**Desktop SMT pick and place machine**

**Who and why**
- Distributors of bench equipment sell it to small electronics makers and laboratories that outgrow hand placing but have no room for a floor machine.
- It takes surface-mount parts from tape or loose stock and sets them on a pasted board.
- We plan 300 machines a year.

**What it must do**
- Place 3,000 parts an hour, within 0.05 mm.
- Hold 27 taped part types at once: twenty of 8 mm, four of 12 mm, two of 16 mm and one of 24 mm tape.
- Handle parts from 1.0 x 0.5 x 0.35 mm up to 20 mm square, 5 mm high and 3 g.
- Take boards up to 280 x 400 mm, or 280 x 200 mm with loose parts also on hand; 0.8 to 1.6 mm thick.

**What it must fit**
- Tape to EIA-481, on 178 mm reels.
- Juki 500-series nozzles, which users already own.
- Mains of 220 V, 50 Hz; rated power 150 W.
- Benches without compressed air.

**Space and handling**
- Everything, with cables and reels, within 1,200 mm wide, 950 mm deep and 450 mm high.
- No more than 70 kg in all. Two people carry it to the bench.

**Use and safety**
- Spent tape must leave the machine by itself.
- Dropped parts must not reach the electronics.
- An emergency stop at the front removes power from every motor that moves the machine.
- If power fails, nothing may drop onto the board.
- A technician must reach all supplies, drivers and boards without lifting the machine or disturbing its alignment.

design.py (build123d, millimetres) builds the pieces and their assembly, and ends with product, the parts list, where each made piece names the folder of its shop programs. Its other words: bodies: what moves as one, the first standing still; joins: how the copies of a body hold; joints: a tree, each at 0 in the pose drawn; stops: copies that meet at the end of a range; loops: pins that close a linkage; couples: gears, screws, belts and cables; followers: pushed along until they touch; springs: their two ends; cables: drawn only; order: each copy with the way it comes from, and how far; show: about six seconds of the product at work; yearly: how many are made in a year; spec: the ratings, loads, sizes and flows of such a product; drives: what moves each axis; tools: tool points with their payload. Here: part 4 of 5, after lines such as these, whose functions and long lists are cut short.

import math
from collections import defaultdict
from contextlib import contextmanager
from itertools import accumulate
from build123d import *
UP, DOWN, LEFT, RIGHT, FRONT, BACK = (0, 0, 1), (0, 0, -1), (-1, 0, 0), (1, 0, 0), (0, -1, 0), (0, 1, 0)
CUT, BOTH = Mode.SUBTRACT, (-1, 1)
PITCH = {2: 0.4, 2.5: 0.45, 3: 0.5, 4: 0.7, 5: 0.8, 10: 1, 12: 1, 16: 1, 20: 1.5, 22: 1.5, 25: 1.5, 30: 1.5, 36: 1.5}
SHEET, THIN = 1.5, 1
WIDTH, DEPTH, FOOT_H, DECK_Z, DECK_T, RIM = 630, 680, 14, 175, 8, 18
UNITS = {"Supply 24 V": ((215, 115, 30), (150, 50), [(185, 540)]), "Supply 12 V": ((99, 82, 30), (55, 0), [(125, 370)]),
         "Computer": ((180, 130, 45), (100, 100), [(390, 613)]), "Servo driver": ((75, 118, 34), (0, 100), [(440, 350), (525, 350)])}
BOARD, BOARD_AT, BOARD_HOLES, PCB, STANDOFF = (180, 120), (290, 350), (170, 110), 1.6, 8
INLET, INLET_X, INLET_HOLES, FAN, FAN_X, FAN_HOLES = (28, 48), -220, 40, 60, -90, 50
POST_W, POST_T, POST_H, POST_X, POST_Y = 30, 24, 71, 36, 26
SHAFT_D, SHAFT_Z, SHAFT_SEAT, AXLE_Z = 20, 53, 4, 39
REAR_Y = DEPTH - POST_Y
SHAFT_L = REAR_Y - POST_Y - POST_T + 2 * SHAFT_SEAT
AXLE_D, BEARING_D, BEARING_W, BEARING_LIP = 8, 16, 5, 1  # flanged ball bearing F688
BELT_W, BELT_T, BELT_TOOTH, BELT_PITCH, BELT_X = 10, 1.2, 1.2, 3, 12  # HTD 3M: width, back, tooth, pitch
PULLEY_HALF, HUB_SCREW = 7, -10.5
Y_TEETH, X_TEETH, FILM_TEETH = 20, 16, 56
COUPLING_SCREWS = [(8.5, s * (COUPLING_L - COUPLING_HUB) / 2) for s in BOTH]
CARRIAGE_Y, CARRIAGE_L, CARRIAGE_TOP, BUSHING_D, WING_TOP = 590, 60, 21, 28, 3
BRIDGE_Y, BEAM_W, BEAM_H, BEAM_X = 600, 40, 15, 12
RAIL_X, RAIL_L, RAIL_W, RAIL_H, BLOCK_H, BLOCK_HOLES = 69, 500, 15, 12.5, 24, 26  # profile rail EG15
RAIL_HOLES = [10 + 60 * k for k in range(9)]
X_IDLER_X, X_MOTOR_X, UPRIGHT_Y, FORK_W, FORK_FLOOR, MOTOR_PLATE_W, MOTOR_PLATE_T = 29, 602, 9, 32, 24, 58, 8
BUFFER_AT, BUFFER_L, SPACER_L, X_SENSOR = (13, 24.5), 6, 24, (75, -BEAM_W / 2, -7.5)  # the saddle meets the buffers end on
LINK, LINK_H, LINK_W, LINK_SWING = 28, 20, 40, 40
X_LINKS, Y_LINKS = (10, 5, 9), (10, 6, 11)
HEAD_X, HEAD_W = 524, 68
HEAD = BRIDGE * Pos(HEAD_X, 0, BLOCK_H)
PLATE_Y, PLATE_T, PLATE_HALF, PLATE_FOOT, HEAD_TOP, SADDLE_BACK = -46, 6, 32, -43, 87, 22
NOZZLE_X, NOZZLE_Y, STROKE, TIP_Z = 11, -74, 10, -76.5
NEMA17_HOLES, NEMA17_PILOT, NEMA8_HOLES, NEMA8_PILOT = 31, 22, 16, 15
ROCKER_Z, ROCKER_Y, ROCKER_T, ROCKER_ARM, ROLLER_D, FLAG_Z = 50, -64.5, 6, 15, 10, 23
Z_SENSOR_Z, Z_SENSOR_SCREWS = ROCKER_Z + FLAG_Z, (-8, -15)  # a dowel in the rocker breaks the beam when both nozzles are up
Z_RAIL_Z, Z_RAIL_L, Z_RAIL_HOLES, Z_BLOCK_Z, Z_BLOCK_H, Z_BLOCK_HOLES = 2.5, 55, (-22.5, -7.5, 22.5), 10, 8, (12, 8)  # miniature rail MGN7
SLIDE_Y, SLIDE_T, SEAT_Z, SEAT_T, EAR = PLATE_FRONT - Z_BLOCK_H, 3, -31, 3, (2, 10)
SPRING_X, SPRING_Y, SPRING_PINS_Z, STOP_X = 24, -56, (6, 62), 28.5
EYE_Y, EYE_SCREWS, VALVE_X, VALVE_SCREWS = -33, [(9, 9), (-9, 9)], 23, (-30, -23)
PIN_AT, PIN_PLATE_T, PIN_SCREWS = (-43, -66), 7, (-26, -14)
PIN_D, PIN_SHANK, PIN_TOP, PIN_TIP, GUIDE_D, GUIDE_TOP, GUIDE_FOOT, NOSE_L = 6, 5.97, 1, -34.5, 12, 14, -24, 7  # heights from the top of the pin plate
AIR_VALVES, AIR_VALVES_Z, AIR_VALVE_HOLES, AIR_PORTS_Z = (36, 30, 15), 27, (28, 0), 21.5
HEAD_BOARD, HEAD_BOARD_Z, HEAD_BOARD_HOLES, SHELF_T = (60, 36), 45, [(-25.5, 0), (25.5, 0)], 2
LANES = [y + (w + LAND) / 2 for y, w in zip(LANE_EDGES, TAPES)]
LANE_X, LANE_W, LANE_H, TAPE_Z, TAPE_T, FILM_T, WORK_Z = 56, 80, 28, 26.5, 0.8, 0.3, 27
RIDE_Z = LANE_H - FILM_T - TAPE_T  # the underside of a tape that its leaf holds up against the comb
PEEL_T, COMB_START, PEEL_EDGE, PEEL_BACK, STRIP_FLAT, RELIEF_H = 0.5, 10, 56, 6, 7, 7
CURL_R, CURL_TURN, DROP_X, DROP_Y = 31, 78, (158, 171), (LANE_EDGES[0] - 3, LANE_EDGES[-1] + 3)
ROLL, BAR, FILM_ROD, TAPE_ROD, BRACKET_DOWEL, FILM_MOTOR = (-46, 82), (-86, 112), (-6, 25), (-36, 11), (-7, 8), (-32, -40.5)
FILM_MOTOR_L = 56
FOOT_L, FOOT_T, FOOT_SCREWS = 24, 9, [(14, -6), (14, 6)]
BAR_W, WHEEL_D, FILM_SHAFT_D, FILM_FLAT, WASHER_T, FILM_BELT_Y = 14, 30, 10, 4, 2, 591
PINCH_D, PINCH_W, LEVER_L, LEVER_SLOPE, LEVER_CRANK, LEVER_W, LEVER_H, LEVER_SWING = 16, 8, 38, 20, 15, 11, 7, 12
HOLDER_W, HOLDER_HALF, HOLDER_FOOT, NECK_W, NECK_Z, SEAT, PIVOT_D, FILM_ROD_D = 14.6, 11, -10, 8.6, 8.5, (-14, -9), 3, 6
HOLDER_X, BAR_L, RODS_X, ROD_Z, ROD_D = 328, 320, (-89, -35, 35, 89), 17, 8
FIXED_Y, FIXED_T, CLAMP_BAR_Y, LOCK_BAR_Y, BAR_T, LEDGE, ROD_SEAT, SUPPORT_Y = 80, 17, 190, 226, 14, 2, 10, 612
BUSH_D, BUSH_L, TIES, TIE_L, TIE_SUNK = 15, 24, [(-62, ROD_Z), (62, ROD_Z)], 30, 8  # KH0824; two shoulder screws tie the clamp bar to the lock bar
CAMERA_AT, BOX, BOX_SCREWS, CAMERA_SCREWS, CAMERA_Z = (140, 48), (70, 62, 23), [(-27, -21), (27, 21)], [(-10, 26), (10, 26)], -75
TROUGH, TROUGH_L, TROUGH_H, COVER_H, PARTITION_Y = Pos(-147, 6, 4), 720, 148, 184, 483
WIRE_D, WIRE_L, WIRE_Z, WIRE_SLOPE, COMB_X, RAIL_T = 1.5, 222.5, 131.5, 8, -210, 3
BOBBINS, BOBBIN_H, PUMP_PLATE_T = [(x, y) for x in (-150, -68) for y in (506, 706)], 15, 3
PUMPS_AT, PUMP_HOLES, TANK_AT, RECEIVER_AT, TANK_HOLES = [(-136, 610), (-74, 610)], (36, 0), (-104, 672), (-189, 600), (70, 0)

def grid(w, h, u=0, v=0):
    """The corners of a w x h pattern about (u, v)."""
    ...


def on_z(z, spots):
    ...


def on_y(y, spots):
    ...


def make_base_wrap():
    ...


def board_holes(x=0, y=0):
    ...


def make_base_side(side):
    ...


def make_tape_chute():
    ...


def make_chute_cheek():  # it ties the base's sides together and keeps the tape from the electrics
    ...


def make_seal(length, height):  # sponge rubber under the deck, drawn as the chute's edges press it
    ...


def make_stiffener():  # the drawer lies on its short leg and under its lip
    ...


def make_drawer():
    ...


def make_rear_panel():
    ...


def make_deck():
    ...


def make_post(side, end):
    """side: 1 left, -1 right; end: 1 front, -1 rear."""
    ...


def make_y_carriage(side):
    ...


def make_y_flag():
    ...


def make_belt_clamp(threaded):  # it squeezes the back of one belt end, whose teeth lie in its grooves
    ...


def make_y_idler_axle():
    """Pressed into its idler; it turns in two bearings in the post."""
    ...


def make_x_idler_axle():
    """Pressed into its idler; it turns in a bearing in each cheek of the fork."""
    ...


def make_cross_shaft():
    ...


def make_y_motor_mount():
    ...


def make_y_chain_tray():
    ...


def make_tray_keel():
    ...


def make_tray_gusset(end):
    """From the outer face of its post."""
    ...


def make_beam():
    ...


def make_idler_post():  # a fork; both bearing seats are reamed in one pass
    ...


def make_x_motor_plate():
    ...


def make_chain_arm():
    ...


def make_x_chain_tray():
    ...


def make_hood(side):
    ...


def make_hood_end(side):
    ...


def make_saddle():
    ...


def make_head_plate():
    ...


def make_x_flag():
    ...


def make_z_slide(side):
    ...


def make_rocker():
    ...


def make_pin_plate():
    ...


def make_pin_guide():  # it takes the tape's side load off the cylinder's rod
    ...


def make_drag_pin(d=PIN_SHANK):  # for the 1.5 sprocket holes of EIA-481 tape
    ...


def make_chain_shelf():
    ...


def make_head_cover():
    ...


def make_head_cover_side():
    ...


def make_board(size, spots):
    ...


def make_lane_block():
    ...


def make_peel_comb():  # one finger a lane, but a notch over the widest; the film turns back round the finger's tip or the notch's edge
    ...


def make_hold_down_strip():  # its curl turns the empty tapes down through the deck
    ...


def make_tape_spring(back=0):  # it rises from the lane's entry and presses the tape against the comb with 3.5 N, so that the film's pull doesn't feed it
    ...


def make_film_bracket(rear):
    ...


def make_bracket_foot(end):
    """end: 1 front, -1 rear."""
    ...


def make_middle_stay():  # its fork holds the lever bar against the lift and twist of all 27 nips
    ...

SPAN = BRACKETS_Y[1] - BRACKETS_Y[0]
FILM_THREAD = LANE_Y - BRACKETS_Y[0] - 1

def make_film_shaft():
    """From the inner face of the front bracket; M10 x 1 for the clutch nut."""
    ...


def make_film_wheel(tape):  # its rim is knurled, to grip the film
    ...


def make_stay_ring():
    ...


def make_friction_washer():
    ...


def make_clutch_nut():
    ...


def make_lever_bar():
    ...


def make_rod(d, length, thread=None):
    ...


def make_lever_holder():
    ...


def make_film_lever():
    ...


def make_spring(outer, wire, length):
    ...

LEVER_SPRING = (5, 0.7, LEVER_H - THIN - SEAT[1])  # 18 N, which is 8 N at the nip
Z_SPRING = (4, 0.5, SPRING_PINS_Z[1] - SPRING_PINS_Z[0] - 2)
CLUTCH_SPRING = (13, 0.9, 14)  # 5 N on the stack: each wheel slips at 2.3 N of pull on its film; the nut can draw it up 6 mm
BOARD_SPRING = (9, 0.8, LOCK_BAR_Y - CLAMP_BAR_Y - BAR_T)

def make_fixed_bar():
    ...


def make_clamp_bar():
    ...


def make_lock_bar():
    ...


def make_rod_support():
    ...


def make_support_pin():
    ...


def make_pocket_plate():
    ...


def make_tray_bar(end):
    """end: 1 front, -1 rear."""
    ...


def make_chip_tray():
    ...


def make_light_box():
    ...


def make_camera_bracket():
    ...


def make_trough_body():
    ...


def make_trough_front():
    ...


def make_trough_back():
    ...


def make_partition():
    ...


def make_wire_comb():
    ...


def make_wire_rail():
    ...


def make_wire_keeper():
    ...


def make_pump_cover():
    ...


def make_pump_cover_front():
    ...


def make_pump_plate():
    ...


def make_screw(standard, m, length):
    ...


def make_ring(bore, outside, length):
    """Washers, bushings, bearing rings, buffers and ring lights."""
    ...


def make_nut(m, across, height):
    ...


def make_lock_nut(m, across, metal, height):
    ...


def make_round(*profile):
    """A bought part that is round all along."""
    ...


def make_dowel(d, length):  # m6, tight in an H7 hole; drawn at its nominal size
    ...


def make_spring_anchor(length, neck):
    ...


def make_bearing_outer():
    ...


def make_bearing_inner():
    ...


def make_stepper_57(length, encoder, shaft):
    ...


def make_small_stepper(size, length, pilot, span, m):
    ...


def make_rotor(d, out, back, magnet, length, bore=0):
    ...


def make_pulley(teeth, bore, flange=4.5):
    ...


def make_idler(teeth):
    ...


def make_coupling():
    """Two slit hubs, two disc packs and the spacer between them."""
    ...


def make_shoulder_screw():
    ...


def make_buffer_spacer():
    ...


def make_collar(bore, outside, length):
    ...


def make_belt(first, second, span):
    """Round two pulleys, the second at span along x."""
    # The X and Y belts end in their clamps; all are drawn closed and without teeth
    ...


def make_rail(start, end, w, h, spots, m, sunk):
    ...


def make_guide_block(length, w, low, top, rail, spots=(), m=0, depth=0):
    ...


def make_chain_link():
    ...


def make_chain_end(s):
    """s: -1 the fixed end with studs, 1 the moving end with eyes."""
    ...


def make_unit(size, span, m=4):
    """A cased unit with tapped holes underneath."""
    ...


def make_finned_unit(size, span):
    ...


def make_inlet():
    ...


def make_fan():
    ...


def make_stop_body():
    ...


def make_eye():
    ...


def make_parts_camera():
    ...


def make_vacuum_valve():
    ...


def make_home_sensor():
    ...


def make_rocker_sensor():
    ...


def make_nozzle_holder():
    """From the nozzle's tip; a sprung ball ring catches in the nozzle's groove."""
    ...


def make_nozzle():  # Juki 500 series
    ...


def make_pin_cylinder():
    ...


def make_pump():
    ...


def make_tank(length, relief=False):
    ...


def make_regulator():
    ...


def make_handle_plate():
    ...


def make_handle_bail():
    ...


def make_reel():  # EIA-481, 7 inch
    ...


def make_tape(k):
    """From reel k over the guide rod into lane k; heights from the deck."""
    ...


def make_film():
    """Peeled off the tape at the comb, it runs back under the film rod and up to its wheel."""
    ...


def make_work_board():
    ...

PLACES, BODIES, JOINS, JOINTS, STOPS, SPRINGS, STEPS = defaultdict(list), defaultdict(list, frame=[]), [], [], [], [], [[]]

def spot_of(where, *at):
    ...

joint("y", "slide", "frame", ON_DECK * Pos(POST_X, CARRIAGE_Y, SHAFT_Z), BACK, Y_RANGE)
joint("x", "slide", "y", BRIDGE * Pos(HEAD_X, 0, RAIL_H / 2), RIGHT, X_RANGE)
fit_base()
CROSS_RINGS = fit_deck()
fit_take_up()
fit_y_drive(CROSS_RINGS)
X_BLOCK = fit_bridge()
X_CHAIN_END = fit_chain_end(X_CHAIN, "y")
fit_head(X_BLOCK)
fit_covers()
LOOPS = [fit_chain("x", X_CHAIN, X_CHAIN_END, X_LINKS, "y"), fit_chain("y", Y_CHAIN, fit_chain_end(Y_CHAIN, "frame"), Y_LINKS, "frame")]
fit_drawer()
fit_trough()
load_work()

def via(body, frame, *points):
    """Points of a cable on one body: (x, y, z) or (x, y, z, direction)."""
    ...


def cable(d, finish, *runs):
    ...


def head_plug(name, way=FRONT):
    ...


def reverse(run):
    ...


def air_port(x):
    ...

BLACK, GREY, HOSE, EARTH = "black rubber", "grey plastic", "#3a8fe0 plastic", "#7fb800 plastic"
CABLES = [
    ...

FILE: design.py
    *[cable(3, HOSE, air_port(s * 3), via("x", HEAD, (s * 6, 13, 23.8), (s * 11, 3, 28.5), (s * 16, -6, 27.5), (s * (VALVE_X - 3), -18, 22, FRONT))) for s in BOTH],  # throttled blow-off, each to its own valve's vent
    cable(2, BLACK, head_plug("air valves"), via("x", HEAD, (-21, 5, 48, DOWN), (-2, -1, 35), (13, 5, 29), (10, 18, 22)), reverse(air_port(8.5))),  # pin and blow-off valves
    *[cable(4, HOSE, via("x", HEAD, (s * 26, -34, 24, UP), (s * 30, -53, 40, FRONT), (s * 24, -68, 35)), via(body, HEAD, (s * NOZZLE_X, NOZZLE_Y, 14, DOWN)))
      for s, body in ((-1, "left z"), (1, "right z"))],  # valves to swivels
    *[cable(3, BLACK, head_plug(body.replace(" z", " motor")), via("x", HEAD, (s * 30, -12, 34), (s * 30.5, -49, 27, FRONT)), via(body, HEAD, (s * 29, -72, 10, DOWN), (s * 21, NOZZLE_Y, -6, (-s, 0, 0))))
      for s, body in ((-1, "left z"), (1, "right z"))],  # nozzle motors
    *[cable(2, BLACK, head_plug(valve), via("x", HEAD, (s * 25, -12, 34), (s * 25, -22, 24, DOWN))) for s, valve in ((-1, "left valve"), (1, "right valve"))],  # vacuum valves and their sensors
    cable(2.5, BLACK, head_plug("Z motor"), via("x", HEAD, (0, -12, 40, FRONT))),  # Z motor
    cable(2, BLACK, head_plug("rocker sensor"), via("x", HEAD, (-24, -8, 38), (-28, -49, 40, FRONT), (-30, -57, 58, UP), (-20, -57, Z_SENSOR_Z + 5), (-3, -57, Z_SENSOR_Z + 5, RIGHT))),  # rocker sensor
    cable(2, BLACK, head_plug("pin sensor"), via("x", HEAD, (-28, -10, 28), (-31, -36, 14), (-37, -44, 9), (-42, -50, -9), (-43, -60, -18, FRONT))),  # pin-up sensor
    cable(1.5, BLACK, head_plug("light"), via("x", HEAD, (29, -9, 27), (32, -28, 4, DOWN), (25, -33, -35), (11.5, EYE_Y, -45, LEFT))),  # board ring light
]


# One placing cycle

def chain_angles(axis, links, at):
    """The hinges of a chain that stand at either end of their swing while its axis is at a place; the two others roll on."""
    lower, bend, upper = links
    first = lower + math.floor(-at / (2 * LINK))
    return {f"{axis} link {k}": 180 / bend * ((first <= k < first + bend) - (lower <= k < lower + bend))
            for k in range(1, lower + bend - 1 + upper) if k not in (first, first + bend)}


def gantry_move(a, b, speed=600):
    """A straight move, in one step for each link that either chain lays down."""
    marks = {0, 1} | {(-2 * LINK * n - p) / (q - p) for p, q in zip(a, b) for n in range(10) if min(p, q) < -2 * LINK * n < max(p, q)}
    marks, far = sorted(marks), max(abs(q - p) for p, q in zip(a, b))
    for t0, t1 in zip(marks, marks[1:]):
        (x, y), (mid_x, mid_y) = ([p + (q - p) * t for p, q in zip(a, b)] for t in (t1, (t0 + t1) / 2))
        yield {"move": {"x": x, "y": y, **chain_angles("x", X_LINKS, mid_x), **chain_angles("y", Y_LINKS, mid_y)}, "seconds": max(far * (t1 - t0) / speed, 0.09), "steady": True}


def placing_cycle():
    def over(tool, x, y):
        return x - HEAD_X - tool[0], y - BRIDGE_Y - tool[1]

    left, right, pick, sprocket = (-NOZZLE_X, NOZZLE_Y), (NOZZLE_X, NOZZLE_Y), LANE_X + PEEL_EDGE + 6, LANES[4] - 2.25
    touch = math.degrees(math.asin((HEAD.position.Z + TIP_Z - DECK_Z - RIDE_Z - TAPE_T) / ROCKER_ARM))
    dip_left, dip_right = ([{"rocker": s * touch}, {"rocker": 0}] for s in BOTH)
    stations = [(over(PIN_AT, pick + 5, sprocket), [{"drag pin": STROKE}]), (over(PIN_AT, pick + 9, sprocket), [{"drag pin": 0, "film": 90}]),
                (over(left, pick, LANES[4]), dip_left), (over(right, pick, LANES[2]), dip_right),
                (over(left, *CAMERA_AT), [{"left nozzle": 180}]), (over(right, *CAMERA_AT), [{"right nozzle": -90}]),
                (over(left, 205, 130), dip_left), (over(right, 255, 165), dip_right), ((0, 0), [{"left nozzle": 0, "right nozzle": 0}])]
    at, show = (0, 0), []
    for target, actions in stations:
        show += gantry_move(at, target)
        show += [{"move": action, "seconds": 0.25} for action in actions]
        at = target
    return show


# Parts list

STEEL, STAINLESS, TURNING_STEEL, ALU = "steel DC01", "stainless steel 304", "stainless steel 303", "aluminium 6061-T6"
PALE, BLUE, BRIGHT = "#e2e4ea paint", "#1c2c9a paint", "stainless steel"
Y_MOTOR = "closed-loop stepper motor NEMA 23 x 80, 24 V 4 A, 2 N m, with 1000-line encoder"
X_MOTOR = "closed-loop stepper motor NEMA 23 x 56, 24 V 3 A, 1.2 N m, with 8 mm shaft and 1000-line encoder"
TAKE_UP_MOTOR = "stepper motor NEMA 23 x 56, 24 V 1.5 A, 1.16 N m"
Z_MOTOR = "stepper motor NEMA 17 x 34, 24 V 1 A, 0.28 N m"
NOZZLE_MOTOR = "hollow-shaft stepper motor NEMA 8 x 30, 24 V 0.6 A, 0.018 N m"
X_GUIDE, Z_GUIDE = "linear guide EGH15CA on a 500 rail", "miniature linear guide MGN7C"
CYLINDER = "spring-return air cylinder, bore 8, stroke 10, with reed sensor"
STOP_BUTTON = "latching emergency stop button 22 mm, twist to release"


def made(material, finish="aluminium", **more):
    return {"material": material, "finish": finish, **more}


def bought(what, finish=None, material=None, grams=None, **more):
    return {key: value for key, value in {"bought": what, "finish": finish, "material": material, "grams": grams, **more}.items() if value}


def female(m, depth, spots, way):
    return [{"male": False, "d": m, "pitch": PITCH[m], "from": list(s), "to": list(Vector(s) + Vector(way) * depth)} for s in spots]


def male(m, z0, z1):
    return [{"male": True, "d": m, "pitch": PITCH[m], "from": [0, 0, z0], "to": [0, 0, z1]}]


def hub_thread(inside, outside):
    return female(3, outside - inside, [(inside, 0, HUB_SCREW)], RIGHT)


def cased(name, what, finish, grams):
    return bought(what, finish, ALU, grams, threads=female(4, 7, on_z(0, grid(*UNITS[name][1])), UP))


def ring_nut(m, height, finish):
    return bought(f"panel nut M{m} x {PITCH[m]}", finish, threads=female(m, height, [(0, 0, 0)], UP))


def copies(name, piece):
    return [where * piece for where in PLACES[name]]


CARRIER_TAPE = bought("8 mm paper carrier tape with chips", "white plastic", "card", prop=True)
PIECES = {
    "Base wrap": made(STEEL, PALE),
    "Left base side": made(STEEL, PALE),
    "Right base side": made(STEEL, PALE),
    "Stiffener": made(STEEL, PALE),
    "Tape chute": made(STEEL, PALE),
    "Chute cheek": made(STEEL, PALE),
    "Drawer": made(STEEL, PALE),
    "Rear panel": made(STEEL, PALE),
    "Deck": made(ALU),
    "Left front post": made(ALU),
    "Right front post": made(ALU),
    "Left rear post": made(ALU),
    "Right rear post": made(ALU),
    "Left Y carriage": made(ALU),
    "Right Y carriage": made(ALU),
    "Y flag": made(STEEL, "zinc steel"),
    "X flag": made("free-cutting steel 11SMnPb30", "zinc steel"),
    "Y belt clamp": made(ALU),
    "X belt clamp": made(ALU),
    "Y idler axle": made(TURNING_STEEL, BRIGHT),
    "X idler axle": made(TURNING_STEEL, BRIGHT),
    "Cross shaft": made(TURNING_STEEL, BRIGHT),
    "Y motor mount": made("structural steel S355", "black paint"),
    "Y chain tray": made(STAINLESS, BRIGHT),
    "Tray keel": made(STAINLESS, BRIGHT),
    "Front tray gusset": made(STAINLESS, BRIGHT),
    "Rear tray gusset": made(STAINLESS, BRIGHT),
    "Beam": made(ALU),
    "Idler post": made(ALU),
    "X motor plate": made(ALU),
    "Chain arm": made(STAINLESS, BRIGHT),
    "X chain tray": made(STAINLESS, BRIGHT),
    "Left hood": made(STEEL, BLUE),
    "Right hood": made(STEEL, BLUE),
    "Left hood end": made(STEEL, BLUE),
    "Right hood end": made(STEEL, BLUE),
    "Saddle": made(ALU),
    "Head plate": made(ALU),
    "Left Z slide": made(ALU),
    "Right Z slide": made(ALU),
    "Rocker": made(ALU),
    "Pin plate": made(ALU),
    "Pin guide": made("brass C360", "nickel"),
    "Drag pin": made("stainless steel 420", BRIGHT, threads=female(3, 6, [(0, 0, PIN_TOP)], DOWN)),
    "Chain shelf": made(STEEL, "zinc steel"),
    "Head cover": made(STEEL, "white paint"),
    "Head cover side": made(STEEL, "white paint"),
    "Motion board": made("FR4", "green plastic"),
    "Head board": made("FR4", "green plastic"),
    "Lane block": made(ALU),
    "Tape spring": made("stainless spring steel 301", BRIGHT),
    "Short tape spring": made("stainless spring steel 301", BRIGHT),
    "Peel comb": made(STAINLESS, BRIGHT),
    "Hold down strip": made(STAINLESS, BRIGHT),
    "Front film bracket": made(STAINLESS, BRIGHT),
    "Rear film bracket": made(STAINLESS, BRIGHT),
    "Front bracket foot": made(ALU),
    "Rear bracket foot": made(ALU),
    "Middle stay": made(ALU),
    "Film shaft": made(TURNING_STEEL, BRIGHT, threads=male(10, BEARING_LIP, FILM_THREAD)),
    "Film wheel 8": made(ALU),
    "Film wheel 12": made(ALU),
    "Film wheel 16": made(ALU),
    "Film wheel 24": made(ALU),
    "Stay ring": made("acetal (POM)", "white plastic"),
    "Friction washer": made("acetal (POM)", "black plastic"),
    "Clutch nut": made(ALU, "black anodised", threads=female(10, 10, [(0, 0, 0)], UP) + female(3, 9.5, [(5, 0, 5)], RIGHT)),
    "Lever bar": made(ALU),
    "Lever holder": made("aluminium 6063-T6"),
    "Film lever": made(STEEL, "blackened steel"),
    "Lever spring": made("spring steel", "blackened steel"),
    "Z spring": made("spring steel", "steel"),
    "Clutch spring": made("spring steel", "steel"),
    "Board spring": made("spring steel", "steel"),
    "Film rod": made(STAINLESS, BRIGHT),
    "Tape rod": made(TURNING_STEEL, BRIGHT),
    "Fixed bar": made(ALU),
    "Clamp bar": made(ALU),
    "Lock bar": made(ALU),
    "Rod support": made(ALU),
    "Support pin": made(TURNING_STEEL, BRIGHT),
    "Pocket plate": made(ALU),
    "Front tray bar": made(ALU),
    "Rear tray bar": made(ALU),
    "Chip tray": made("acetal (POM)", "black plastic"),
    "Light box": made(ALU, "black anodised"),
    "Camera bracket": made(STEEL, "black paint"),
    "Trough body": made(STEEL, PALE),
    "Trough front": made(STEEL, PALE),
    "Trough back": made(STEEL, PALE),
    "Partition": made(STEEL, PALE),
    "Wire comb": made(STEEL, PALE),
    "Wire rail": made(STEEL, BLUE),
    "Wire keeper": made(STEEL, BLUE),
    "Divider wire": made(STAINLESS, BRIGHT),
    "Reel rod": made(TURNING_STEEL, BRIGHT),
    "Pump cover": made(STEEL, BLUE),
    "Pump cover front": made(STEEL, BLUE),
    "Pump plate": made("aluminium 5052-H32"),
    "Y shaft": bought("hardened linear shaft 20 h6 x 612, both ends tapped M5", "chrome", "hardened shaft steel", threads=female(5, 11, [(0, 0, 0)], UP) + female(5, 11, [(0, 0, SHAFT_L)], DOWN)),
    "Ball bushing": bought("sealed linear ball bushing KH2030PP", "steel", "steel", 33),
    "Y buffer": bought("self-adhesive rubber buffer ring 21 x 31 x 7", "black rubber", "rubber"),
    "X buffer": bought("polyurethane stud buffer 8 x 6, 90 Shore A, M3", "black plastic", grams=1, threads=male(3, 0, -6)),
    "Buffer spacer": bought("steel hexagon spacer M3 x 24, male and female", "steel", "steel", threads=male(3, 0, -6) + female(3, 8, [(0, 0, SPACER_L)], DOWN)),
    "Bearing outer ring": bought("flanged ball bearing F688ZZ", "steel", "steel", 3),
    "Bearing inner ring": bought("flanged ball bearing F688ZZ", "steel", "steel", 1),
    "Y motor": bought(Y_MOTOR, "black paint", "steel", 1050),
    "Y motor rotor": bought(Y_MOTOR, "steel", "steel", 330),
    "X motor": bought(X_MOTOR, "black paint", "steel", 650),
    "X motor rotor": bought(X_MOTOR, "steel", "steel", 200),
    "Film motor": bought(TAKE_UP_MOTOR, "black paint", "steel", 520),
    "Film motor rotor": bought(TAKE_UP_MOTOR, "steel", "steel", 180),
    "Z motor": bought(Z_MOTOR, "black paint", "steel", 180, threads=female(3, 5, on_z(0, grid(NEMA17_HOLES, NEMA17_HOLES)), DOWN)),
    "Z motor rotor": bought(Z_MOTOR, "steel", "steel", 45),
    "Nozzle motor": bought(NOZZLE_MOTOR, "black paint", "steel", 48, threads=female(2, 5, on_z(0, grid(NEMA8_HOLES, NEMA8_HOLES)), DOWN)),
    "Nozzle motor rotor": bought(NOZZLE_MOTOR, "steel", "steel", 10, threads=male(5, -32, -36)),
    "Y pulley": bought("timing pulley HTD 3M, 20 teeth, bore 8", "aluminium", ALU, threads=hub_thread(4, 9)),
    "X pulley": bought("timing pulley HTD 3M, 16 teeth, bore 8", "aluminium", ALU, threads=hub_thread(4, 9)),
    "Y idler": bought("timing pulley HTD 3M without hub, 20 teeth, reamed bore 8 H7", "brass", "brass C360"),
    "X idler": bought("timing pulley HTD 3M without hub, 16 teeth, reamed bore 8 H7", "brass", "brass C360"),
    "Film motor pulley": bought("timing pulley HTD 3M without flanges, 20 teeth, bore 6.35", "aluminium", ALU, threads=hub_thread(3.2, 9)),
    "Film pulley": bought("timing pulley HTD 3M, 56 teeth, bore 10", "aluminium", ALU, threads=hub_thread(5, 11)),
    "Coupling": bought("clamping double-disc coupling 29 x 33, bores 8, 4 N m", "aluminium", ALU, threads=female(3, 10, on_y(0.5, COUPLING_SCREWS), BACK)),
    "Shaft collar": bought("shaft collar 10 x 20 x 10", "steel", "steel", threads=female(3, 5, [(5, 0, 0)], RIGHT)),
    "Shim": bought("shim ring 8 x 10.5 x 1", "steel", "steel"),
    "Y belt": bought("open timing belt HTD 3M x 10, 1311 long", "black rubber", "rubber"),
    "X belt": bought("open timing belt HTD 3M x 10, 1185 long", "light grey plastic", "rubber"),
    "Film belt": bought("timing belt HTD 363-3M x 10", "black rubber", "rubber"),
    "X rail": bought(X_GUIDE, "steel", "steel", 625),
    "X block": bought(X_GUIDE, "steel", "steel", 140, threads=female(4, 6, on_z(BLOCK_H, grid(BLOCK_HOLES, BLOCK_HOLES)), DOWN)),
    "X block seal": bought(X_GUIDE, "#a01414 plastic", grams=5),
    "Z rail": bought(Z_GUIDE, "steel", "steel", 12),
    "Z block": bought(Z_GUIDE, "steel", "steel", 10, threads=female(2, 2.5, on_z(Z_BLOCK_H, grid(*Z_BLOCK_HOLES[::-1])), DOWN)),
    "Roller outer ring": bought("BEARING 623"),
    "Roller inner ring": bought("BEARING 623"),
    "Nozzle holder": bought("sprung nozzle holder for Juki 500 nozzles, bore 5, with O-ring", "brass", "brass C360", 14, threads=female(3, 3, [(2.5, 0, 36)], RIGHT)),
    "Nozzle": bought("Juki 504 nozzle", "blackened steel", "steel", 3),
    "Nozzle collar": bought("Juki 504 nozzle", "#0f8a55 plastic", grams=1),
    "Vacuum swivel": bought("rotary push-in fitting M5 to 4 mm hose", "white plastic", grams=3, threads=female(5, 4, [(0, 0, 0)], UP)),
    "Vacuum valve": bought("latching 3/2 solenoid vacuum valve, two coils 24 V 1.5 W, with filter and vacuum sensor", "black plastic", grams=25, threads=female(2.5, 6, [(0, y, 0) for y in VALVE_SCREWS], UP)),
    "Air valves": bought("manifold with three 10 mm 3/2 solenoid valves 24 V 1 W, two with a 0.25 mm throttle", "aluminium", ALU, 45,
                         threads=female(3, 7, on_z(0, grid(*AIR_VALVE_HOLES)), UP)),
    "Pin cylinder": bought(CYLINDER, "chrome", "brass C360", 18, threads=male(10, 0, -NOSE_L)),
    "Pin cylinder rod": bought(CYLINDER, "steel", "steel", 4, threads=male(3, -13, -17.5)),
    "Board camera": bought("USB CCD camera 5 V 1 W with 16 mm lens tube", "black paint", ALU, 45, threads=female(2.5, 6, on_z(0, EYE_SCREWS), UP)),
    "Board ring light": bought("LED ring light 23 mm, 24 V 0.5 W", "white plastic", grams=4),
    "Parts camera": bought("USB CCD camera 5 V 1.5 W with 8 mm lens", "black paint", ALU, 110, threads=female(3, 6, on_y(15, grid(0, 20)), FRONT)),
    "Parts ring light": bought("LED ring light 44 mm, 24 V 2 W", "white plastic", grams=10),
    "Camera window": bought("hardened glass disc 43.8 x 2", "#d6e8ec plastic", grams=8),
    "Cheek seal": bought("self-adhesive sponge rubber strip 3 x 6, 456 long", "black rubber", "rubber"),
    "Chute seal": bought("self-adhesive sponge rubber strip 3 x 6, 469 long", "black rubber", "rubber"),
    "Home sensor": bought("inductive proximity sensor GX-F8A 24 V", "black plastic", grams=5),
    "Rocker sensor": bought("slotted optical sensor 24 V, slot 6", "black plastic", grams=3),
    "Chain link": bought("cable chain link 15 x 30, pitch 28", "black plastic", "PA6"),
    "Chain fixed end": bought("cable chain end bracket with studs", "black plastic", "PA6"),
    "Chain moving end": bought("cable chain end bracket with eyes", "black plastic", "PA6"),
    "Pinch wheel": bought("pinch roller 3 x 16 x 8, polyurethane tyre on an acetal hub", "black plastic", "acetal (POM)"),
    "Wheel rivet": bought("RIVET 3x11"),  # named by its grip; the shank is 4 longer before it is set
    "Holder rod": bought("hardened linear shaft 8 h6 x 531", "chrome", "hardened shaft steel"),
    "Slide bush": bought("sealed linear ball bushing KH0824PP", "blackened steel", "steel", 11),
    "Shoulder screw": bought("shoulder screw 5 x 30, M4", BRIGHT, STAINLESS, threads=male(4, -TIE_L, -TIE_L - 7)),
    "Supply 24 V": cased("Supply 24 V", "enclosed power supply 230 V to 24 V 350 W", "aluminium", 760),
    "Supply 12 V": cased("Supply 12 V", "enclosed power supply 230 V to 12 V 50 W", "aluminium", 230),
    "Computer": cased("Computer", "fanless industrial PC 12 V 20 W", "black paint", 1100),
    "Servo driver": cased("Servo driver", "closed-loop stepper driver 24 V 5 A, with enable, alarm and in-position lines", "black paint", 280),
    "Mains inlet": bought("IEC C14 inlet with switch, 4 A slow fuse and filter, 250 V", "black plastic", grams=90),
    "Fan": bought("fan 60 x 15, 24 V 1.5 W", "black plastic", grams=40, threads=female(3, 8, on_z(0, grid(FAN_HOLES, FAN_HOLES)), UP)),
    "Cable gland": bought("cable gland M20 with a multi-hole clamping insert", "black plastic", "PA6", threads=male(20, 0, -8)),
    "Cable gland nut": ring_nut(20, 5, "black plastic"),
    "Conduit gland": bought("conduit gland M25", "black plastic", "PA6", threads=male(25, 0, -10)),
    "Gland nut": ring_nut(25, 5, "black plastic"),
    "Trough socket": bought("panel socket GX16, 5 poles, 5 A", "chrome", "brass C360", 12, threads=male(16, 0, -11) + male(16, 2, 8)),
    "Trough socket nut": ring_nut(16, 3, "chrome"),
    "Trough plug": bought("cable plug GX16, 5 poles, 5 A, with cord grip", "chrome", "brass C360", 18, threads=female(16, 5, [(0, 0, 0)], UP)),
    "Hose union": bought("bulkhead push-in union M12, 6 to 4 mm", "chrome", "brass C360", threads=male(12, 0, -16)),
    "Hose union nut": ring_nut(12, 4, "chrome"),
    "Stop switch": bought(STOP_BUTTON, "yellow plastic", grams=20, threads=male(22, 0, -14)),
    "Stop mushroom": bought(STOP_BUTTON, "#d8202a plastic", grams=12),
    "Stop legend disc": bought("legend disc 60 mm", "yellow plastic", grams=3),
    "Stop nut": ring_nut(22, 6, "black plastic"),
    "Stop contact block": bought("clip-on contact block, 2 NC, 24 V 3 A", "black plastic", grams=14),
    "Earth lug": bought("earth ring terminal M4", "brass", "brass C260"),
    "Toothed washer M4": bought("serrated lock washer DIN 6798 A 4.3", "zinc steel", "steel"),
    "Base foot": bought("rubber foot 40 x 14 with steel washer", "black rubber", "rubber"),
    "Trough foot": bought("FOOT 12x4"),
    "Handle plate": bought("folding chest handle 84 mm", BRIGHT, STAINLESS, 35),
    "Handle bail": bought("folding chest handle 84 mm", BRIGHT, STAINLESS, 28),
    "Pump mount": bought("anti-vibration bobbin 15 x 15, M4", "black plastic", grams=7, threads=female(4, 6, [(0, 0, 0)], UP) + male(4, BOBBIN_H, BOBBIN_H + 7)),
    "Vacuum pump": bought("oil-free piston vacuum pump 24 V 25 W, -92 kPa", "black paint", grams=800, threads=female(4, 7, on_z(0, grid(*PUMP_HOLES)), UP)),
    "Pressure pump": bought("oil-free piston air pump 24 V 25 W, 0.4 MPa, with pressure switch and unloader", "black paint", grams=800, threads=female(4, 7, on_z(0, grid(*PUMP_HOLES)), UP)),
    "Vacuum tank": bought("vacuum reservoir 0.15 l with filter, and check valve toward the pump", "aluminium", grams=130, threads=female(4, 7, on_z(0, grid(*TANK_HOLES)), UP)),
    "Air receiver": bought("air receiver 0.23 l, 1 MPa, with check valve and 0.5 MPa relief valve", "aluminium", grams=240, threads=female(4, 7, on_z(0, grid(*TANK_HOLES)), UP)),
    "Regulator": bought("panel air regulator AR2000", "black plastic", grams=200, threads=male(30, 0, 9)),
    "Regulator nut": ring_nut(30, 7, "#c81e1e plastic"),
    "Air coupler": bought("bulkhead air coupler M12", "chrome", "brass C360", threads=male(12, 0, -16)),
    "Air coupler nut": ring_nut(12, 4, "chrome"),
    "Gauge": bought("panel pressure gauge 40 mm, 1 MPa", "chrome", grams=60, threads=male(36, 0, -22)),
    "Gauge nut": ring_nut(36, 5, "black plastic"),
    "Reel": bought("7 inch reel of 8 mm tape", "white plastic", "PS", 120, prop=True),
    "Tape 1": CARRIER_TAPE,
    "Tape 2": CARRIER_TAPE,
    "Tape 3": CARRIER_TAPE,
    "Tape 4": CARRIER_TAPE,
    "Tape 5": CARRIER_TAPE,
    "Cover film": bought("cover film of an 8 mm tape", "white plastic", "PET", prop=True, flexible=True),
    "Work board": bought("bare pasted board 108 x 97", "#35c878 plastic", grams=31, prop=True),
    "Clinch nut M3": bought("CLINCH M3"),
    "Clinch nut M4": bought("CLINCH M4"),
    "Standoff M3x8": bought("STANDOFF M3x8"),
    "Nut M3": bought("ISO4032 M3"),
    "Nut M4": bought("ISO4032 M4"),
    "Lock nut M3": bought("ISO10511 M3"),
    "Lock nut M4": bought("ISO10511 M4"),
    "Washer M3": bought("ISO7089 M3"),
    "Washer M4": bought("ISO7089 M4"),
    "Spring anchor 2x12": bought("grooved pin with neck DIN 1469 C 2x12", "steel", "steel"),
    "Spring anchor 2x10": bought("grooved pin with neck DIN 1469 C 2x10", "steel", "steel"),
    "Dowel 3x10": bought("ISO2338 3x10"),
    "Dowel 3x12": bought("ISO2338 3x12"),
    "Dowel 3x16": bought("ISO2338 3x16"),
    "Dowel 4x10": bought("ISO2338 4x10"),
    "Dowel 4x12": bought("ISO2338 4x12"),
    "Button screw M3x6": bought("ISO7380 M3x6", BRIGHT),
    "Button screw M3x8": bought("ISO7380 M3x8", BRIGHT),
    "Button screw M3x10": bought("ISO7380 M3x10", BRIGHT),
    "Button screw M3x12": bought("ISO7380 M3x12", BRIGHT),
    "Button screw M3x14": bought("ISO7380 M3x14", BRIGHT),
    "Button screw M3x35": bought("ISO7380 M3x35", BRIGHT),
    "Button screw M4x6": bought("ISO7380 M4x6", BRIGHT),
    "Button screw M4x8": bought("ISO7380 M4x8", BRIGHT),
    "Button screw M4x10": bought("ISO7380 M4x10", BRIGHT),
    "Button screw M4x16": bought("ISO7380 M4x16", BRIGHT),
    "Button screw M5x10": bought("ISO7380 M5x10", BRIGHT),
    "Button screw M5x12": bought("ISO7380 M5x12", BRIGHT),
    "Cap screw M2x5": bought("ISO4762 M2x5", BRIGHT),
    "Cap screw M2x8": bought("ISO4762 M2x8", BRIGHT),
    "Cap screw M2.5x10": bought("ISO4762 M2.5x10", BRIGHT),
    "Cap screw M3x8": bought("ISO4762 M3x8", BRIGHT),
    "Cap screw M3x12": bought("ISO4762 M3x12", BRIGHT),
    "Cap screw M3x16": bought("ISO4762 M3x16", BRIGHT),
    "Cap screw M3x50": bought("ISO4762 M3x50", BRIGHT),
    "Cap screw M4x10": bought("ISO4762 M4x10", BRIGHT),
    "Cap screw M4x12": bought("ISO4762 M4x12", BRIGHT),
    "Cap screw M4x14": bought("ISO4762 M4x14", BRIGHT),
    "Cap screw M4x16": bought("ISO4762 M4x16", BRIGHT),
    "Cap screw M4x20": bought("ISO4762 M4x20", BRIGHT),
    "Cap screw M4x40": bought("ISO4762 M4x40", BRIGHT),
    "Cap screw M5x16": bought("ISO4762 M5x16", BRIGHT),
    "Cap screw M5x20": bought("ISO4762 M5x20", BRIGHT),
    "Countersunk screw M4x10": bought("ISO10642 M4x10", BRIGHT),
    "Countersunk screw M4x12": bought("ISO10642 M4x12", BRIGHT),
    "Countersunk screw M4x35": bought("ISO10642 M4x35", BRIGHT),
    "Set screw M3x3": bought("ISO4026 M3x3"),
    "Set screw M3x5": bought("ISO4026 M3x5"),
    "Set screw M3x8": bought("ISO4026 M3x8"),
    "Set screw M4x6": bought("ISO4026 M4x6"),
}

if __name__ == "__main__":
    assembly = Compound(children=[
        *copies("Base wrap", make_base_wrap()),  # Base wrap
        *copies("Left base side", make_base_side(1)),  # Left base side
        *copies("Right base side", make_base_side(-1)),  # Right base side
        *copies("Stiffener", make_stiffener()),  # Stiffener
        *copies("Tape chute", make_tape_chute()),  # Tape chute
        *copies("Chute cheek", make_chute_cheek()),  # Chute cheek
        *copies("Drawer", make_drawer()),  # Drawer
        *copies("Rear panel", make_rear_panel()),  # Rear panel
        *copies("Deck", make_deck()),  # Deck
        *copies("Left front post", make_post(1, 1)),  # Left front post
        *copies("Right front post", make_post(-1, 1)),  # Right front post
        *copies("Left rear post", make_post(1, -1)),  # Left rear post
        *copies("Right rear post", make_post(-1, -1)),  # Right rear post
        *copies("Left Y carriage", make_y_carriage(1)),  # Left Y carriage
        *copies("Right Y carriage", make_y_carriage(-1)),  # Right Y carriage
        *copies("Y flag", make_y_flag()),  # Y flag
        *copies("X flag", make_x_flag()),  # X flag
        *copies("Y belt clamp", make_belt_clamp(True)),  # Y belt clamp
        *copies("X belt clamp", make_belt_clamp(False)),  # X belt clamp
        *copies("Y idler axle", make_y_idler_axle()),  # Y idler axle
        *copies("X idler axle", make_x_idler_axle()),  # X idler axle
        *copies("Cross shaft", make_cross_shaft()),  # Cross shaft
        *copies("Y motor mount", make_y_motor_mount()),  # Y motor mount
        *copies("Y chain tray", make_y_chain_tray()),  # Y chain tray
        *copies("Tray keel", make_tray_keel()),  # Tray keel
        *copies("Front tray gusset", make_tray_gusset(1)),  # Front tray gusset
        *copies("Rear tray gusset", make_tray_gusset(-1)),  # Rear tray gusset
        *copies("Beam", make_beam()),  # Beam
        *copies("Idler post", make_idler_post()),  # Idler post
        *copies("X motor plate", make_x_motor_plate()),  # X motor plate
        *copies("Chain arm", make_chain_arm()),  # Chain arm
        *copies("X chain tray", make_x_chain_tray()),  # X chain tray
        *copies("Left hood", make_hood(1)),  # Left hood
        *copies("Right hood", make_hood(-1)),  # Right hood
        *copies("Left hood end", make_hood_end(1)),  # Left hood end
        *copies("Right hood end", make_hood_end(-1)),  # Right hood end
        *copies("Saddle", make_saddle()),  # Saddle
        *copies("Head plate", make_head_plate()),  # Head plate
        *copies("Left Z slide", make_z_slide(-1)),  # Left Z slide
        *copies("Right Z slide", make_z_slide(1)),  # Right Z slide
        *copies("Rocker", make_rocker()),  # Rocker
        *copies("Pin plate", make_pin_plate()),  # Pin plate
        *copies("Pin guide", make_pin_guide()),  # Pin guide
        *copies("Drag pin", make_drag_pin()),  # Drag pin
        *copies("Chain shelf", make_chain_shelf()),  # Chain shelf
        *copies("Head cover", make_head_cover()),  # Head cover
        *copies("Head cover side", make_head_cover_side()),  # Head cover side
        *copies("Motion board", make_board(BOARD, board_holes())),  # Motion board
        *copies("Head board", make_board(HEAD_BOARD, HEAD_BOARD_HOLES)),  # Head board
        *copies("Lane block", make_lane_block()),  # Lane block
        *copies("Tape spring", make_tape_spring()),  # Tape spring
        *copies("Short tape spring", make_tape_spring(PEEL_BACK)),  # Short tape spring
        *copies("Peel comb", make_peel_comb()),  # Peel comb
        *copies("Hold down strip", make_hold_down_strip()),  # Hold down strip
        *copies("Front film bracket", make_film_bracket(False)),  # Front film bracket
        *copies("Rear film bracket", make_film_bracket(True)),  # Rear film bracket
        *copies("Front bracket foot", make_bracket_foot(1)),  # Front bracket foot
        *copies("Rear bracket foot", make_bracket_foot(-1)),  # Rear bracket foot
        *copies("Middle stay", make_middle_stay()),  # Middle stay
        *copies("Film shaft", make_film_shaft()),  # Film shaft
        *copies("Film wheel 8", make_film_wheel(8)),  # Film wheel 8
        *copies("Film wheel 12", make_film_wheel(12)),  # Film wheel 12
        *copies("Film wheel 16", make_film_wheel(16)),  # Film wheel 16
        *copies("Film wheel 24", make_film_wheel(24)),  # Film wheel 24
        *copies("Stay ring", make_stay_ring()),  # Stay ring
        *copies("Friction washer", make_friction_washer()),  # Friction washer
        *copies("Clutch nut", make_clutch_nut()),  # Clutch nut
        *copies("Lever bar", make_lever_bar()),  # Lever bar
        *copies("Lever holder", make_lever_holder()),  # Lever holder
        *copies("Film lever", make_film_lever()),  # Film lever
        *copies("Lever spring", make_spring(*LEVER_SPRING)),  # Lever spring
        *copies("Z spring", make_spring(*Z_SPRING)),  # Z spring
        *copies("Clutch spring", make_spring(*CLUTCH_SPRING)),  # Clutch spring
        *copies("Board spring", make_spring(*BOARD_SPRING)),  # Board spring
        *copies("Film rod", make_rod(FILM_ROD_D, SPAN - 2 * FOOT_L + 11.6)),  # Film rod
        *copies("Tape rod", make_rod(ROD_D, SPAN, 5)),  # Tape rod
        *copies("Fixed bar", make_fixed_bar()),  # Fixed bar
        *copies("Clamp bar", make_clamp_bar()),  # Clamp bar
        *copies("Lock bar", make_lock_bar()),  # Lock bar
        *copies("Rod support", make_rod_support()),  # Rod support
        *copies("Support pin", make_support_pin()),  # Support pin
        *copies("Pocket plate", make_pocket_plate()),  # Pocket plate
        *copies("Front tray bar", make_tray_bar(1)),  # Front tray bar
        *copies("Rear tray bar", make_tray_bar(-1)),  # Rear tray bar
        *copies("Chip tray", make_chip_tray()),  # Chip tray
        *copies("Light box", make_light_box()),  # Light box

        *copies("Camera bracket", make_camera_bracket()),  # Camera bracket
        *copies("Trough body", make_trough_body()),  # Trough body
        *copies("Trough front", make_trough_front()),  # Trough front
        *copies("Trough back", make_trough_back()),  # Trough back
        *copies("Partition", make_partition()),  # Partition
        *copies("Wire comb", make_wire_comb()),  # Wire comb
        *copies("Wire rail", make_wire_rail()),  # Wire rail
        *copies("Wire keeper", make_wire_keeper()),  # Wire keeper
        *copies("Divider wire", make_rod(WIRE_D, WIRE_L)),  # Divider wire
        *copies("Reel rod", make_rod(ROD_D, PARTITION_Y - SHEET, 4)),  # Reel rod
        *copies("Pump cover", make_pump_cover()),  # Pump cover
        *copies("Pump cover front", make_pump_cover_front()),  # Pump cover front
        *copies("Pump plate", make_pump_plate()),  # Pump plate
        *copies("Y shaft", make_rod(SHAFT_D, SHAFT_L, 5)),  # Y shaft
        *copies("Ball bushing", make_ring(SHAFT_D + 0.04, BUSHING_D + 0.04, CARRIAGE_L / 2)),  # Ball bushing
        *copies("Y buffer", make_ring(SHAFT_D + 1, 31, 7)),  # Y buffer
        *copies("X buffer", make_round((0, -6), (3, -6), (3, 0), (8, 0), (8, BUFFER_L, 0.5), (0, BUFFER_L))),  # X buffer
        *copies("Buffer spacer", make_buffer_spacer()),  # Buffer spacer
        *copies("Bearing outer ring", make_bearing_outer()),  # Bearing outer ring
        *copies("Bearing inner ring", make_bearing_inner()),  # Bearing inner ring
        *copies("Y motor", make_stepper_57(80, 26, 8)),  # Y motor
        *copies("Y motor rotor", make_rotor(8, 21, 77, 30, 80)),  # Y motor rotor
        *copies("X motor", make_stepper_57(56, 20, 8)),  # X motor
        *copies("X motor rotor", make_rotor(8, 24, 53, 30, 56)),  # X motor rotor
        *copies("Film motor", make_stepper_57(FILM_MOTOR_L, 0, 6.35)),  # Film motor
        *copies("Film motor rotor", make_rotor(6.35, 24, FILM_MOTOR_L - 3, 30, FILM_MOTOR_L)),  # Film motor rotor
        *copies("Z motor", make_small_stepper(42, 34, NEMA17_PILOT, NEMA17_HOLES, 3)),  # Z motor
        *copies("Z motor rotor", make_rotor(5, 25, 33, 21, 34)),  # Z motor rotor
        *copies("Nozzle motor", make_small_stepper(20, 30, NEMA8_PILOT, NEMA8_HOLES, 2)),  # Nozzle motor
        *copies("Nozzle motor rotor", make_rotor(5, 13, 36, 10, 30, 2.5)),  # Nozzle motor rotor
        *copies("Y pulley", make_pulley(Y_TEETH, AXLE_D)),  # Y pulley
        *copies("X pulley", make_pulley(X_TEETH, 8)),  # X pulley
        *copies("Y idler", make_idler(Y_TEETH)),  # Y idler
        *copies("X idler", make_idler(X_TEETH)),  # X idler
        *copies("Film motor pulley", make_pulley(Y_TEETH, 6.35, 0)),  # Film motor pulley
        *copies("Film pulley", make_pulley(FILM_TEETH, FILM_SHAFT_D)),  # Film pulley
        *copies("Coupling", make_coupling()),  # Coupling
        *copies("Shaft collar", make_collar(FILM_SHAFT_D, 20, 10)),  # Shaft collar
        *copies("Shim", make_ring(8.1, 10.5, 1)),  # Shim
        *copies("Y belt", make_belt(Y_TEETH, Y_TEETH, REAR_Y - POST_Y)),  # Y belt
        *copies("X belt", make_belt(X_TEETH, X_TEETH, X_MOTOR_X - X_IDLER_X)),  # X belt
        *copies("Film belt", make_belt(Y_TEETH, FILM_TEETH, math.dist(ROLL, FILM_MOTOR))),  # Film belt
        *copies("X rail", make_rail(0, RAIL_L, RAIL_W, RAIL_H, RAIL_HOLES, 3, 4.5)),  # X rail
        *copies("X block", make_guide_block(40, 34, 4.5, BLOCK_H, (RAIL_W, RAIL_H), grid(BLOCK_HOLES, BLOCK_HOLES), 4, 6)),  # X block
        *copies("X block seal", make_guide_block(8, 33, 4.5, BLOCK_H - 0.5, (RAIL_W, RAIL_H))),  # X block seal
        *copies("Z rail", make_rail(-Z_RAIL_L / 2, Z_RAIL_L / 2, 7, 4.8, Z_RAIL_HOLES, 2, 2.3)),  # Z rail
        *copies("Z block", make_guide_block(22.5, 17, 1.5, Z_BLOCK_H, (7, 4.8), grid(*Z_BLOCK_HOLES[::-1]), 2, 2.5)),  # Z block
        *copies("Roller outer ring", make_ring(5.8, ROLLER_D, 4)),  # Roller outer ring
        *copies("Roller inner ring", make_ring(3, 5.2, 4)),  # Roller inner ring
        *copies("Nozzle holder", make_nozzle_holder()),  # Nozzle holder
        *copies("Nozzle", make_nozzle()),  # Nozzle
        *copies("Nozzle collar", make_round((5, 13), (9, 13), (15.5, 15), (15.5, 19), (5, 19))),  # Nozzle collar
        *copies("Vacuum swivel", make_round((5, 0), (8, 0), (8, 13), (4, 13), (4, 7), (2.5, 7), (2.5, 4), (5, 4))),  # Vacuum swivel
        *copies("Vacuum valve", make_vacuum_valve()),  # Vacuum valve
        *copies("Air valves", make_unit(AIR_VALVES, AIR_VALVE_HOLES, 3)),  # Air valves
        *copies("Pin cylinder", make_pin_cylinder()),  # Pin cylinder
        *copies("Pin cylinder rod", make_round((0, -17.5), (3, -17.5), (3, -13), (4, -13), (4, 14), (0, 14))),  # Pin cylinder rod
        *copies("Board camera", make_eye()),  # Board camera
        *copies("Board ring light", make_ring(16.1, 23, 6)),  # Board ring light
        *copies("Parts camera", make_parts_camera()),  # Parts camera
        *copies("Parts ring light", make_round((33, 0), (43.8, 0), (43.8, 7), (41, 7), (33, 2))),  # Parts ring light
        *copies("Camera window", make_round((0, 0), (43.8, 0), (43.8, 2), (0, 2))),  # Camera window
        *copies("Cheek seal", make_seal(WIDTH - RIM - DROP_X[0] + 2.5, 5)),  # Cheek seal
        *copies("Chute seal", make_seal(DROP_Y[1] - DROP_Y[0] - SHEET, 4)),  # Chute seal
        *copies("Home sensor", make_home_sensor()),  # Home sensor
        *copies("Rocker sensor", make_rocker_sensor()),  # Rocker sensor
        *copies("Chain link", make_chain_link()),  # Chain link
        *copies("Chain fixed end", make_chain_end(-1)),  # Chain fixed end
        *copies("Chain moving end", make_chain_end(1)),  # Chain moving end
        *copies("Pinch wheel", make_round((3.1, 0), (6, 0), (6, 0.4), (PINCH_D, 0.4, 0.5), (PINCH_D, PINCH_W + 0.4, 0.5), (6, PINCH_W + 0.4), (6, PINCH_W + 0.8), (3.1, PINCH_W + 0.8))),  # Pinch wheel
        *copies("Wheel rivet", make_round((0, -12.8), (3, -12.5, 2), (5.2, -LEVER_W), (3, -LEVER_W), (3, 0), (5.2, 0), (3, 1.5, 2), (0, 1.8))),  # Wheel rivet
        *copies("Holder rod", make_rod(ROD_D, SUPPORT_Y + 6 - FIXED_Y - FIXED_T + ROD_SEAT)),  # Holder rod
        *copies("Slide bush", make_ring(ROD_D + 0.04, BUSH_D + 0.04, BUSH_L)),  # Slide bush
        *copies("Shoulder screw", make_shoulder_screw()),  # Shoulder screw
        *copies("Supply 24 V", make_unit(*UNITS["Supply 24 V"][:2])),  # Supply 24 V
        *copies("Supply 12 V", make_unit(*UNITS["Supply 12 V"][:2])),  # Supply 12 V
        *copies("Computer", make_finned_unit(*UNITS["Computer"][:2])),  # Computer
        *copies("Servo driver", make_finned_unit(*UNITS["Servo driver"][:2])),  # Servo driver
        *copies("Mains inlet", make_inlet()),  # Mains inlet
        *copies("Fan", make_fan()),  # Fan
        *copies("Cable gland", make_round((14, -8), (20, -8), (20, 0), (26, 0), (26, 5), (23, 5), (23, 20, 3), (14, 20))),  # Cable gland
        *copies("Cable gland nut", make_nut(20, 26, 5)),  # Cable gland nut
        *copies("Conduit gland", make_round((19, -10), (25, -10), (25, 0), (31, 0), (31, 12, 2), (19, 12))),  # Conduit gland
        *copies("Gland nut", make_nut(25, 32, 5)),  # Gland nut
        *copies("Trough socket", make_round((0, -11), (16, -11), (16, 0), (19, 0), (19, 2), (16, 2), (16, 8), (13, 8), (13, 0), (0, 0))),  # Trough socket
        *copies("Trough socket nut", make_nut(16, 19, 3)),  # Trough socket nut
        *copies("Trough plug", make_round((16, 0), (18.5, 0), (18.5, 10), (15, 10), (15, 28), (10, 35), (0, 35), (0, 5), (16, 5))),  # Trough plug
        *copies("Hose union", make_round((4, -16), (12, -16), (12, 0), (16, 0), (16, 4), (12, 4), (12, 14), (6, 14), (6, 0), (4, 0))),  # Hose union
        *copies("Hose union nut", make_nut(12, 17, 4)),  # Hose union nut
        *copies("Stop switch", make_stop_body()),  # Stop switch
        *copies("Stop mushroom", make_round((0, 7), (16, 7), (16, 14), (38, 14), (38, 19, 2), (32, 21), (31, 28, 3), (0, 29))),  # Stop mushroom
        *copies("Stop legend disc", make_ring(22.3, 60, 1)),  # Stop legend disc
        *copies("Stop nut", make_nut(22, 28, 6)),  # Stop nut
        *copies("Stop contact block", make_round((20, 0), (30, 0), (30, 34), (0, 34), (0, 22), (20, 22))),  # Stop contact block
        *copies("Earth lug", make_ring(4.3, 9, 0.8)),  # Earth lug
        *copies("Toothed washer M4", make_ring(4.3, 8, 0.9)),  # Toothed washer M4
        *copies("Base foot", make_round((10, 0), (36, 0, 2), (40, FOOT_H), (4.5, FOOT_H), (4.5, 7), (10, 7))),  # Base foot
        *copies("Trough foot", make_round((0, -4), (10.1, -4), (12, 0), (0, 0))),  # Trough foot
        *copies("Handle plate", make_handle_plate()),  # Handle plate
        *copies("Handle bail", make_handle_bail()),  # Handle bail
        *copies("Pump mount", make_round((4, 0), (15, 0), (15, BOBBIN_H), (4, BOBBIN_H), (4, BOBBIN_H + 7), (0, BOBBIN_H + 7), (0, 6), (4, 6))),  # Pump mount
        *copies("Vacuum pump", make_pump()),  # Vacuum pump
        *copies("Pressure pump", make_pump()),  # Pressure pump
        *copies("Vacuum tank", make_tank(120)),  # Vacuum tank
        *copies("Air receiver", make_tank(190, relief=True)),  # Air receiver
        *copies("Regulator", make_regulator()),  # Regulator
        *copies("Regulator nut", make_round((30, 0), (38, 0), (38, 7, 1), (30, 7))),  # Regulator nut
        *copies("Air coupler", make_round((5, -16), (12, -16), (12, 0), (20, 0), (20, 3), (15, 4), (15, 14), (11, 15), (11, 20), (14, 21), (14, 26), (5, 26))),  # Air coupler
        *copies("Air coupler nut", make_nut(12, 17, 4)),  # Air coupler nut
        *copies("Gauge", make_round((0, -22), (36, -22), (36, 0), (43, 0), (43, 7, 1.5), (39, 9), (37, 8), (0, 8))),  # Gauge
        *copies("Gauge nut", make_nut(36, 42, 5)),  # Gauge nut
        *copies("Reel", make_reel()),  # Reel
        *copies("Tape 1", make_tape(0)),  # Tape 1
        *copies("Tape 2", make_tape(1)),  # Tape 2
        *copies("Tape 3", make_tape(2)),  # Tape 3
        *copies("Tape 4", make_tape(3)),  # Tape 4
        *copies("Tape 5", make_tape(4)),  # Tape 5
        *copies("Cover film", make_film()),  # Cover film
        *copies("Work board", make_work_board()),  # Work board
        *copies("Clinch nut M3", make_round((3, -0.9), (4.2, -0.9), (4.2, 0), (6.3, 0), (6.3, 1.5), (3, 1.5))),  # Clinch nut M3
        *copies("Clinch nut M4", make_round((4, -0.9), (5.4, -0.9), (5.4, 0), (7.9, 0), (7.9, 2), (4, 2))),  # Clinch nut M4
        *copies("Standoff M3x8", make_ring(3, 4.2, STANDOFF)),  # Standoff M3x8
        *copies("Nut M3", make_nut(3, 5.5, 2.4)),  # Nut M3
        *copies("Nut M4", make_nut(4, 7, 3.2)),  # Nut M4
        *copies("Lock nut M3", make_lock_nut(3, 5.5, 2.4, 4)),  # Lock nut M3
        *copies("Lock nut M4", make_lock_nut(4, 7, 3.2, 5)),  # Lock nut M4
        *copies("Washer M3", make_ring(3.2, 7, 0.5)),  # Washer M3
        *copies("Washer M4", make_ring(4.3, 9, 0.8)),  # Washer M4
        *copies("Spring anchor 2x12", make_spring_anchor(12, PLATE_Y - 1 - SPRING_Y)),  # Spring anchor 2x12
        *copies("Spring anchor 2x10", make_spring_anchor(10, SPRING_Y - SLIDE_Y + SLIDE_T)),  # Spring anchor 2x10
        *copies("Dowel 3x10", make_dowel(3, 10)),  # Dowel 3x10
        *copies("Dowel 3x12", make_dowel(3, 12)),  # Dowel 3x12
        *copies("Dowel 3x16", make_dowel(3, 16)),  # Dowel 3x16
        *copies("Dowel 4x10", make_dowel(4, 10)),  # Dowel 4x10
        *copies("Dowel 4x12", make_dowel(4, 12)),  # Dowel 4x12
        *copies("Button screw M3x6", make_screw("ISO7380", 3, 6)),  # Button screw M3x6
        *copies("Button screw M3x8", make_screw("ISO7380", 3, 8)),  # Button screw M3x8
        *copies("Button screw M3x10", make_screw("ISO7380", 3, 10)),  # Button screw M3x10
        *copies("Button screw M3x12", make_screw("ISO7380", 3, 12)),  # Button screw M3x12
        *copies("Button screw M3x14", make_screw("ISO7380", 3, 14)),  # Button screw M3x14
        *copies("Button screw M3x35", make_screw("ISO7380", 3, 35)),  # Button screw M3x35
        *copies("Button screw M4x6", make_screw("ISO7380", 4, 6)),  # Button screw M4x6
        *copies("Button screw M4x8", make_screw("ISO7380", 4, 8)),  # Button screw M4x8
        *copies("Button screw M4x10", make_screw("ISO7380", 4, 10)),  # Button screw M4x10
        *copies("Button screw M4x16", make_screw("ISO7380", 4, 16)),  # Button screw M4x16
        *copies("Button screw M5x10", make_screw("ISO7380", 5, 10)),  # Button screw M5x10
        *copies("Button screw M5x12", make_screw("ISO7380", 5, 12)),  # Button screw M5x12
        *copies("Cap screw M2x5", make_screw("ISO4762", 2, 5)),  # Cap screw M2x5
        *copies("Cap screw M2x8", make_screw("ISO4762", 2, 8)),  # Cap screw M2x8
        *copies("Cap screw M2.5x10", make_screw("ISO4762", 2.5, 10)),  # Cap screw M2.5x10
        *copies("Cap screw M3x8", make_screw("ISO4762", 3, 8)),  # Cap screw M3x8
        *copies("Cap screw M3x12", make_screw("ISO4762", 3, 12)),  # Cap screw M3x12
        *copies("Cap screw M3x16", make_screw("ISO4762", 3, 16)),  # Cap screw M3x16
        *copies("Cap screw M3x50", make_screw("ISO4762", 3, 50)),  # Cap screw M3x50
        *copies("Cap screw M4x10", make_screw("ISO4762", 4, 10)),  # Cap screw M4x10
        *copies("Cap screw M4x12", make_screw("ISO4762", 4, 12)),  # Cap screw M4x12
        *copies("Cap screw M4x14", make_screw("ISO4762", 4, 14)),  # Cap screw M4x14
        *copies("Cap screw M4x16", make_screw("ISO4762", 4, 16)),  # Cap screw M4x16
        *copies("Cap screw M4x20", make_screw("ISO4762", 4, 20)),  # Cap screw M4x20
        *copies("Cap screw M4x40", make_screw("ISO4762", 4, 40)),  # Cap screw M4x40
        *copies("Cap screw M5x16", make_screw("ISO4762", 5, 16)),  # Cap screw M5x16
        *copies("Cap screw M5x20", make_screw("ISO4762", 5, 20)),  # Cap screw M5x20
        *copies("Countersunk screw M4x10", make_screw("ISO10642", 4, 10)),  # Countersunk screw M4x10
        *copies("Countersunk screw M4x12", make_screw("ISO10642", 4, 12)),  # Countersunk screw M4x12
        *copies("Countersunk screw M4x35", make_screw("ISO10642", 4, 35)),  # Countersunk screw M4x35
        *copies("Set screw M3x3", make_screw("ISO4026", 3, 3)),  # Set screw M3x3
        *copies("Set screw M3x5", make_screw("ISO4026", 3, 5)),  # Set screw M3x5
        *copies("Set screw M3x8", make_screw("ISO4026", 3, 8)),  # Set screw M3x8
        *copies("Set screw M4x6", make_screw("ISO4026", 4, 6)),  # Set screw M4x6
    ])

product = {
    "name": "Desktop SMT pick and place machine",
    "yearly": 300,
    "pieces": {name: piece if "bought" in piece else {"folder": name.lower().replace(" ", "_"), **piece} for name, piece in PIECES.items()},
    "bodies": dict(BODIES),
    "joins": JOINS,
    "joints": JOINTS,
    "stops": STOPS,
    "loops": LOOPS,
    "couples": [
        {"follows": "cross shaft", "drive": "y", "ratio": -360 / (Y_TEETH * BELT_PITCH), "between": ["Y pulley-1", "Y belt clamp-1"], "belt": "Y belt-1"},
        {"follows": "left idler", "drive": "cross shaft", "between": ["Y idler-1", "Y pulley-1"], "belt": "Y belt-1"},
        {"follows": "right idler", "drive": "cross shaft", "between": ["Y idler-2", "Y pulley-2"], "belt": "Y belt-2"},
        {"follows": "x rotor", "drive": "x", "ratio": -360 / (X_TEETH * BELT_PITCH), "between": ["X pulley-1", "X belt clamp-1"], "belt": "X belt-1"},
        {"follows": "x idler", "drive": "x rotor", "between": ["X idler-1", "X pulley-1"], "belt": "X belt-1"},
        {"follows": "film rotor", "drive": "film", "between": ["Film motor pulley-1", "Film pulley-1"], "belt": "Film belt-1"},
    ],
    "followers": [{"joint": "left z", "between": ["Left Z slide-1", "Roller outer ring-1"], "toward": -1},
                  {"joint": "right z", "between": ["Right Z slide-1", "Roller outer ring-2"], "toward": -1}],
    "springs": SPRINGS,
    "drives": [
        {"joint": "y", "by": ["Y motor-1", "Y motor rotor-1"], "rated": 100, "peak": 200, "speed": 600},
        {"joint": "x", "by": ["X motor-1", "X motor rotor-1"], "rated": 70, "peak": 150, "speed": 600},
        {"joint": "rocker", "by": ["Z motor-1", "Z motor rotor-1"], "rated": 0.2, "peak": 0.28, "speed": 600},
        {"joint": "left nozzle", "by": ["Nozzle motor-1", "Nozzle motor rotor-1"], "rated": 0.012, "peak": 0.018, "speed": 1000},
        {"joint": "right nozzle", "by": ["Nozzle motor-2", "Nozzle motor rotor-2"], "rated": 0.012, "peak": 0.018, "speed": 1000},
        {"joint": "drag pin", "by": ["Pin cylinder-1", "Pin cylinder rod-1"], "rated": 10, "peak": 15, "speed": 250},
        {"joint": "film", "by": ["Film motor-1", "Film motor rotor-1"], "rated": 1.6, "peak": 1.8, "speed": 360},
    ],
    "tools": [{"on": f"Nozzle-{k}", "at": spot_of(HEAD, s * NOZZLE_X, NOZZLE_Y, TIP_Z), "payload_kg": 0.003} for k, s in enumerate(BOTH, 1)],
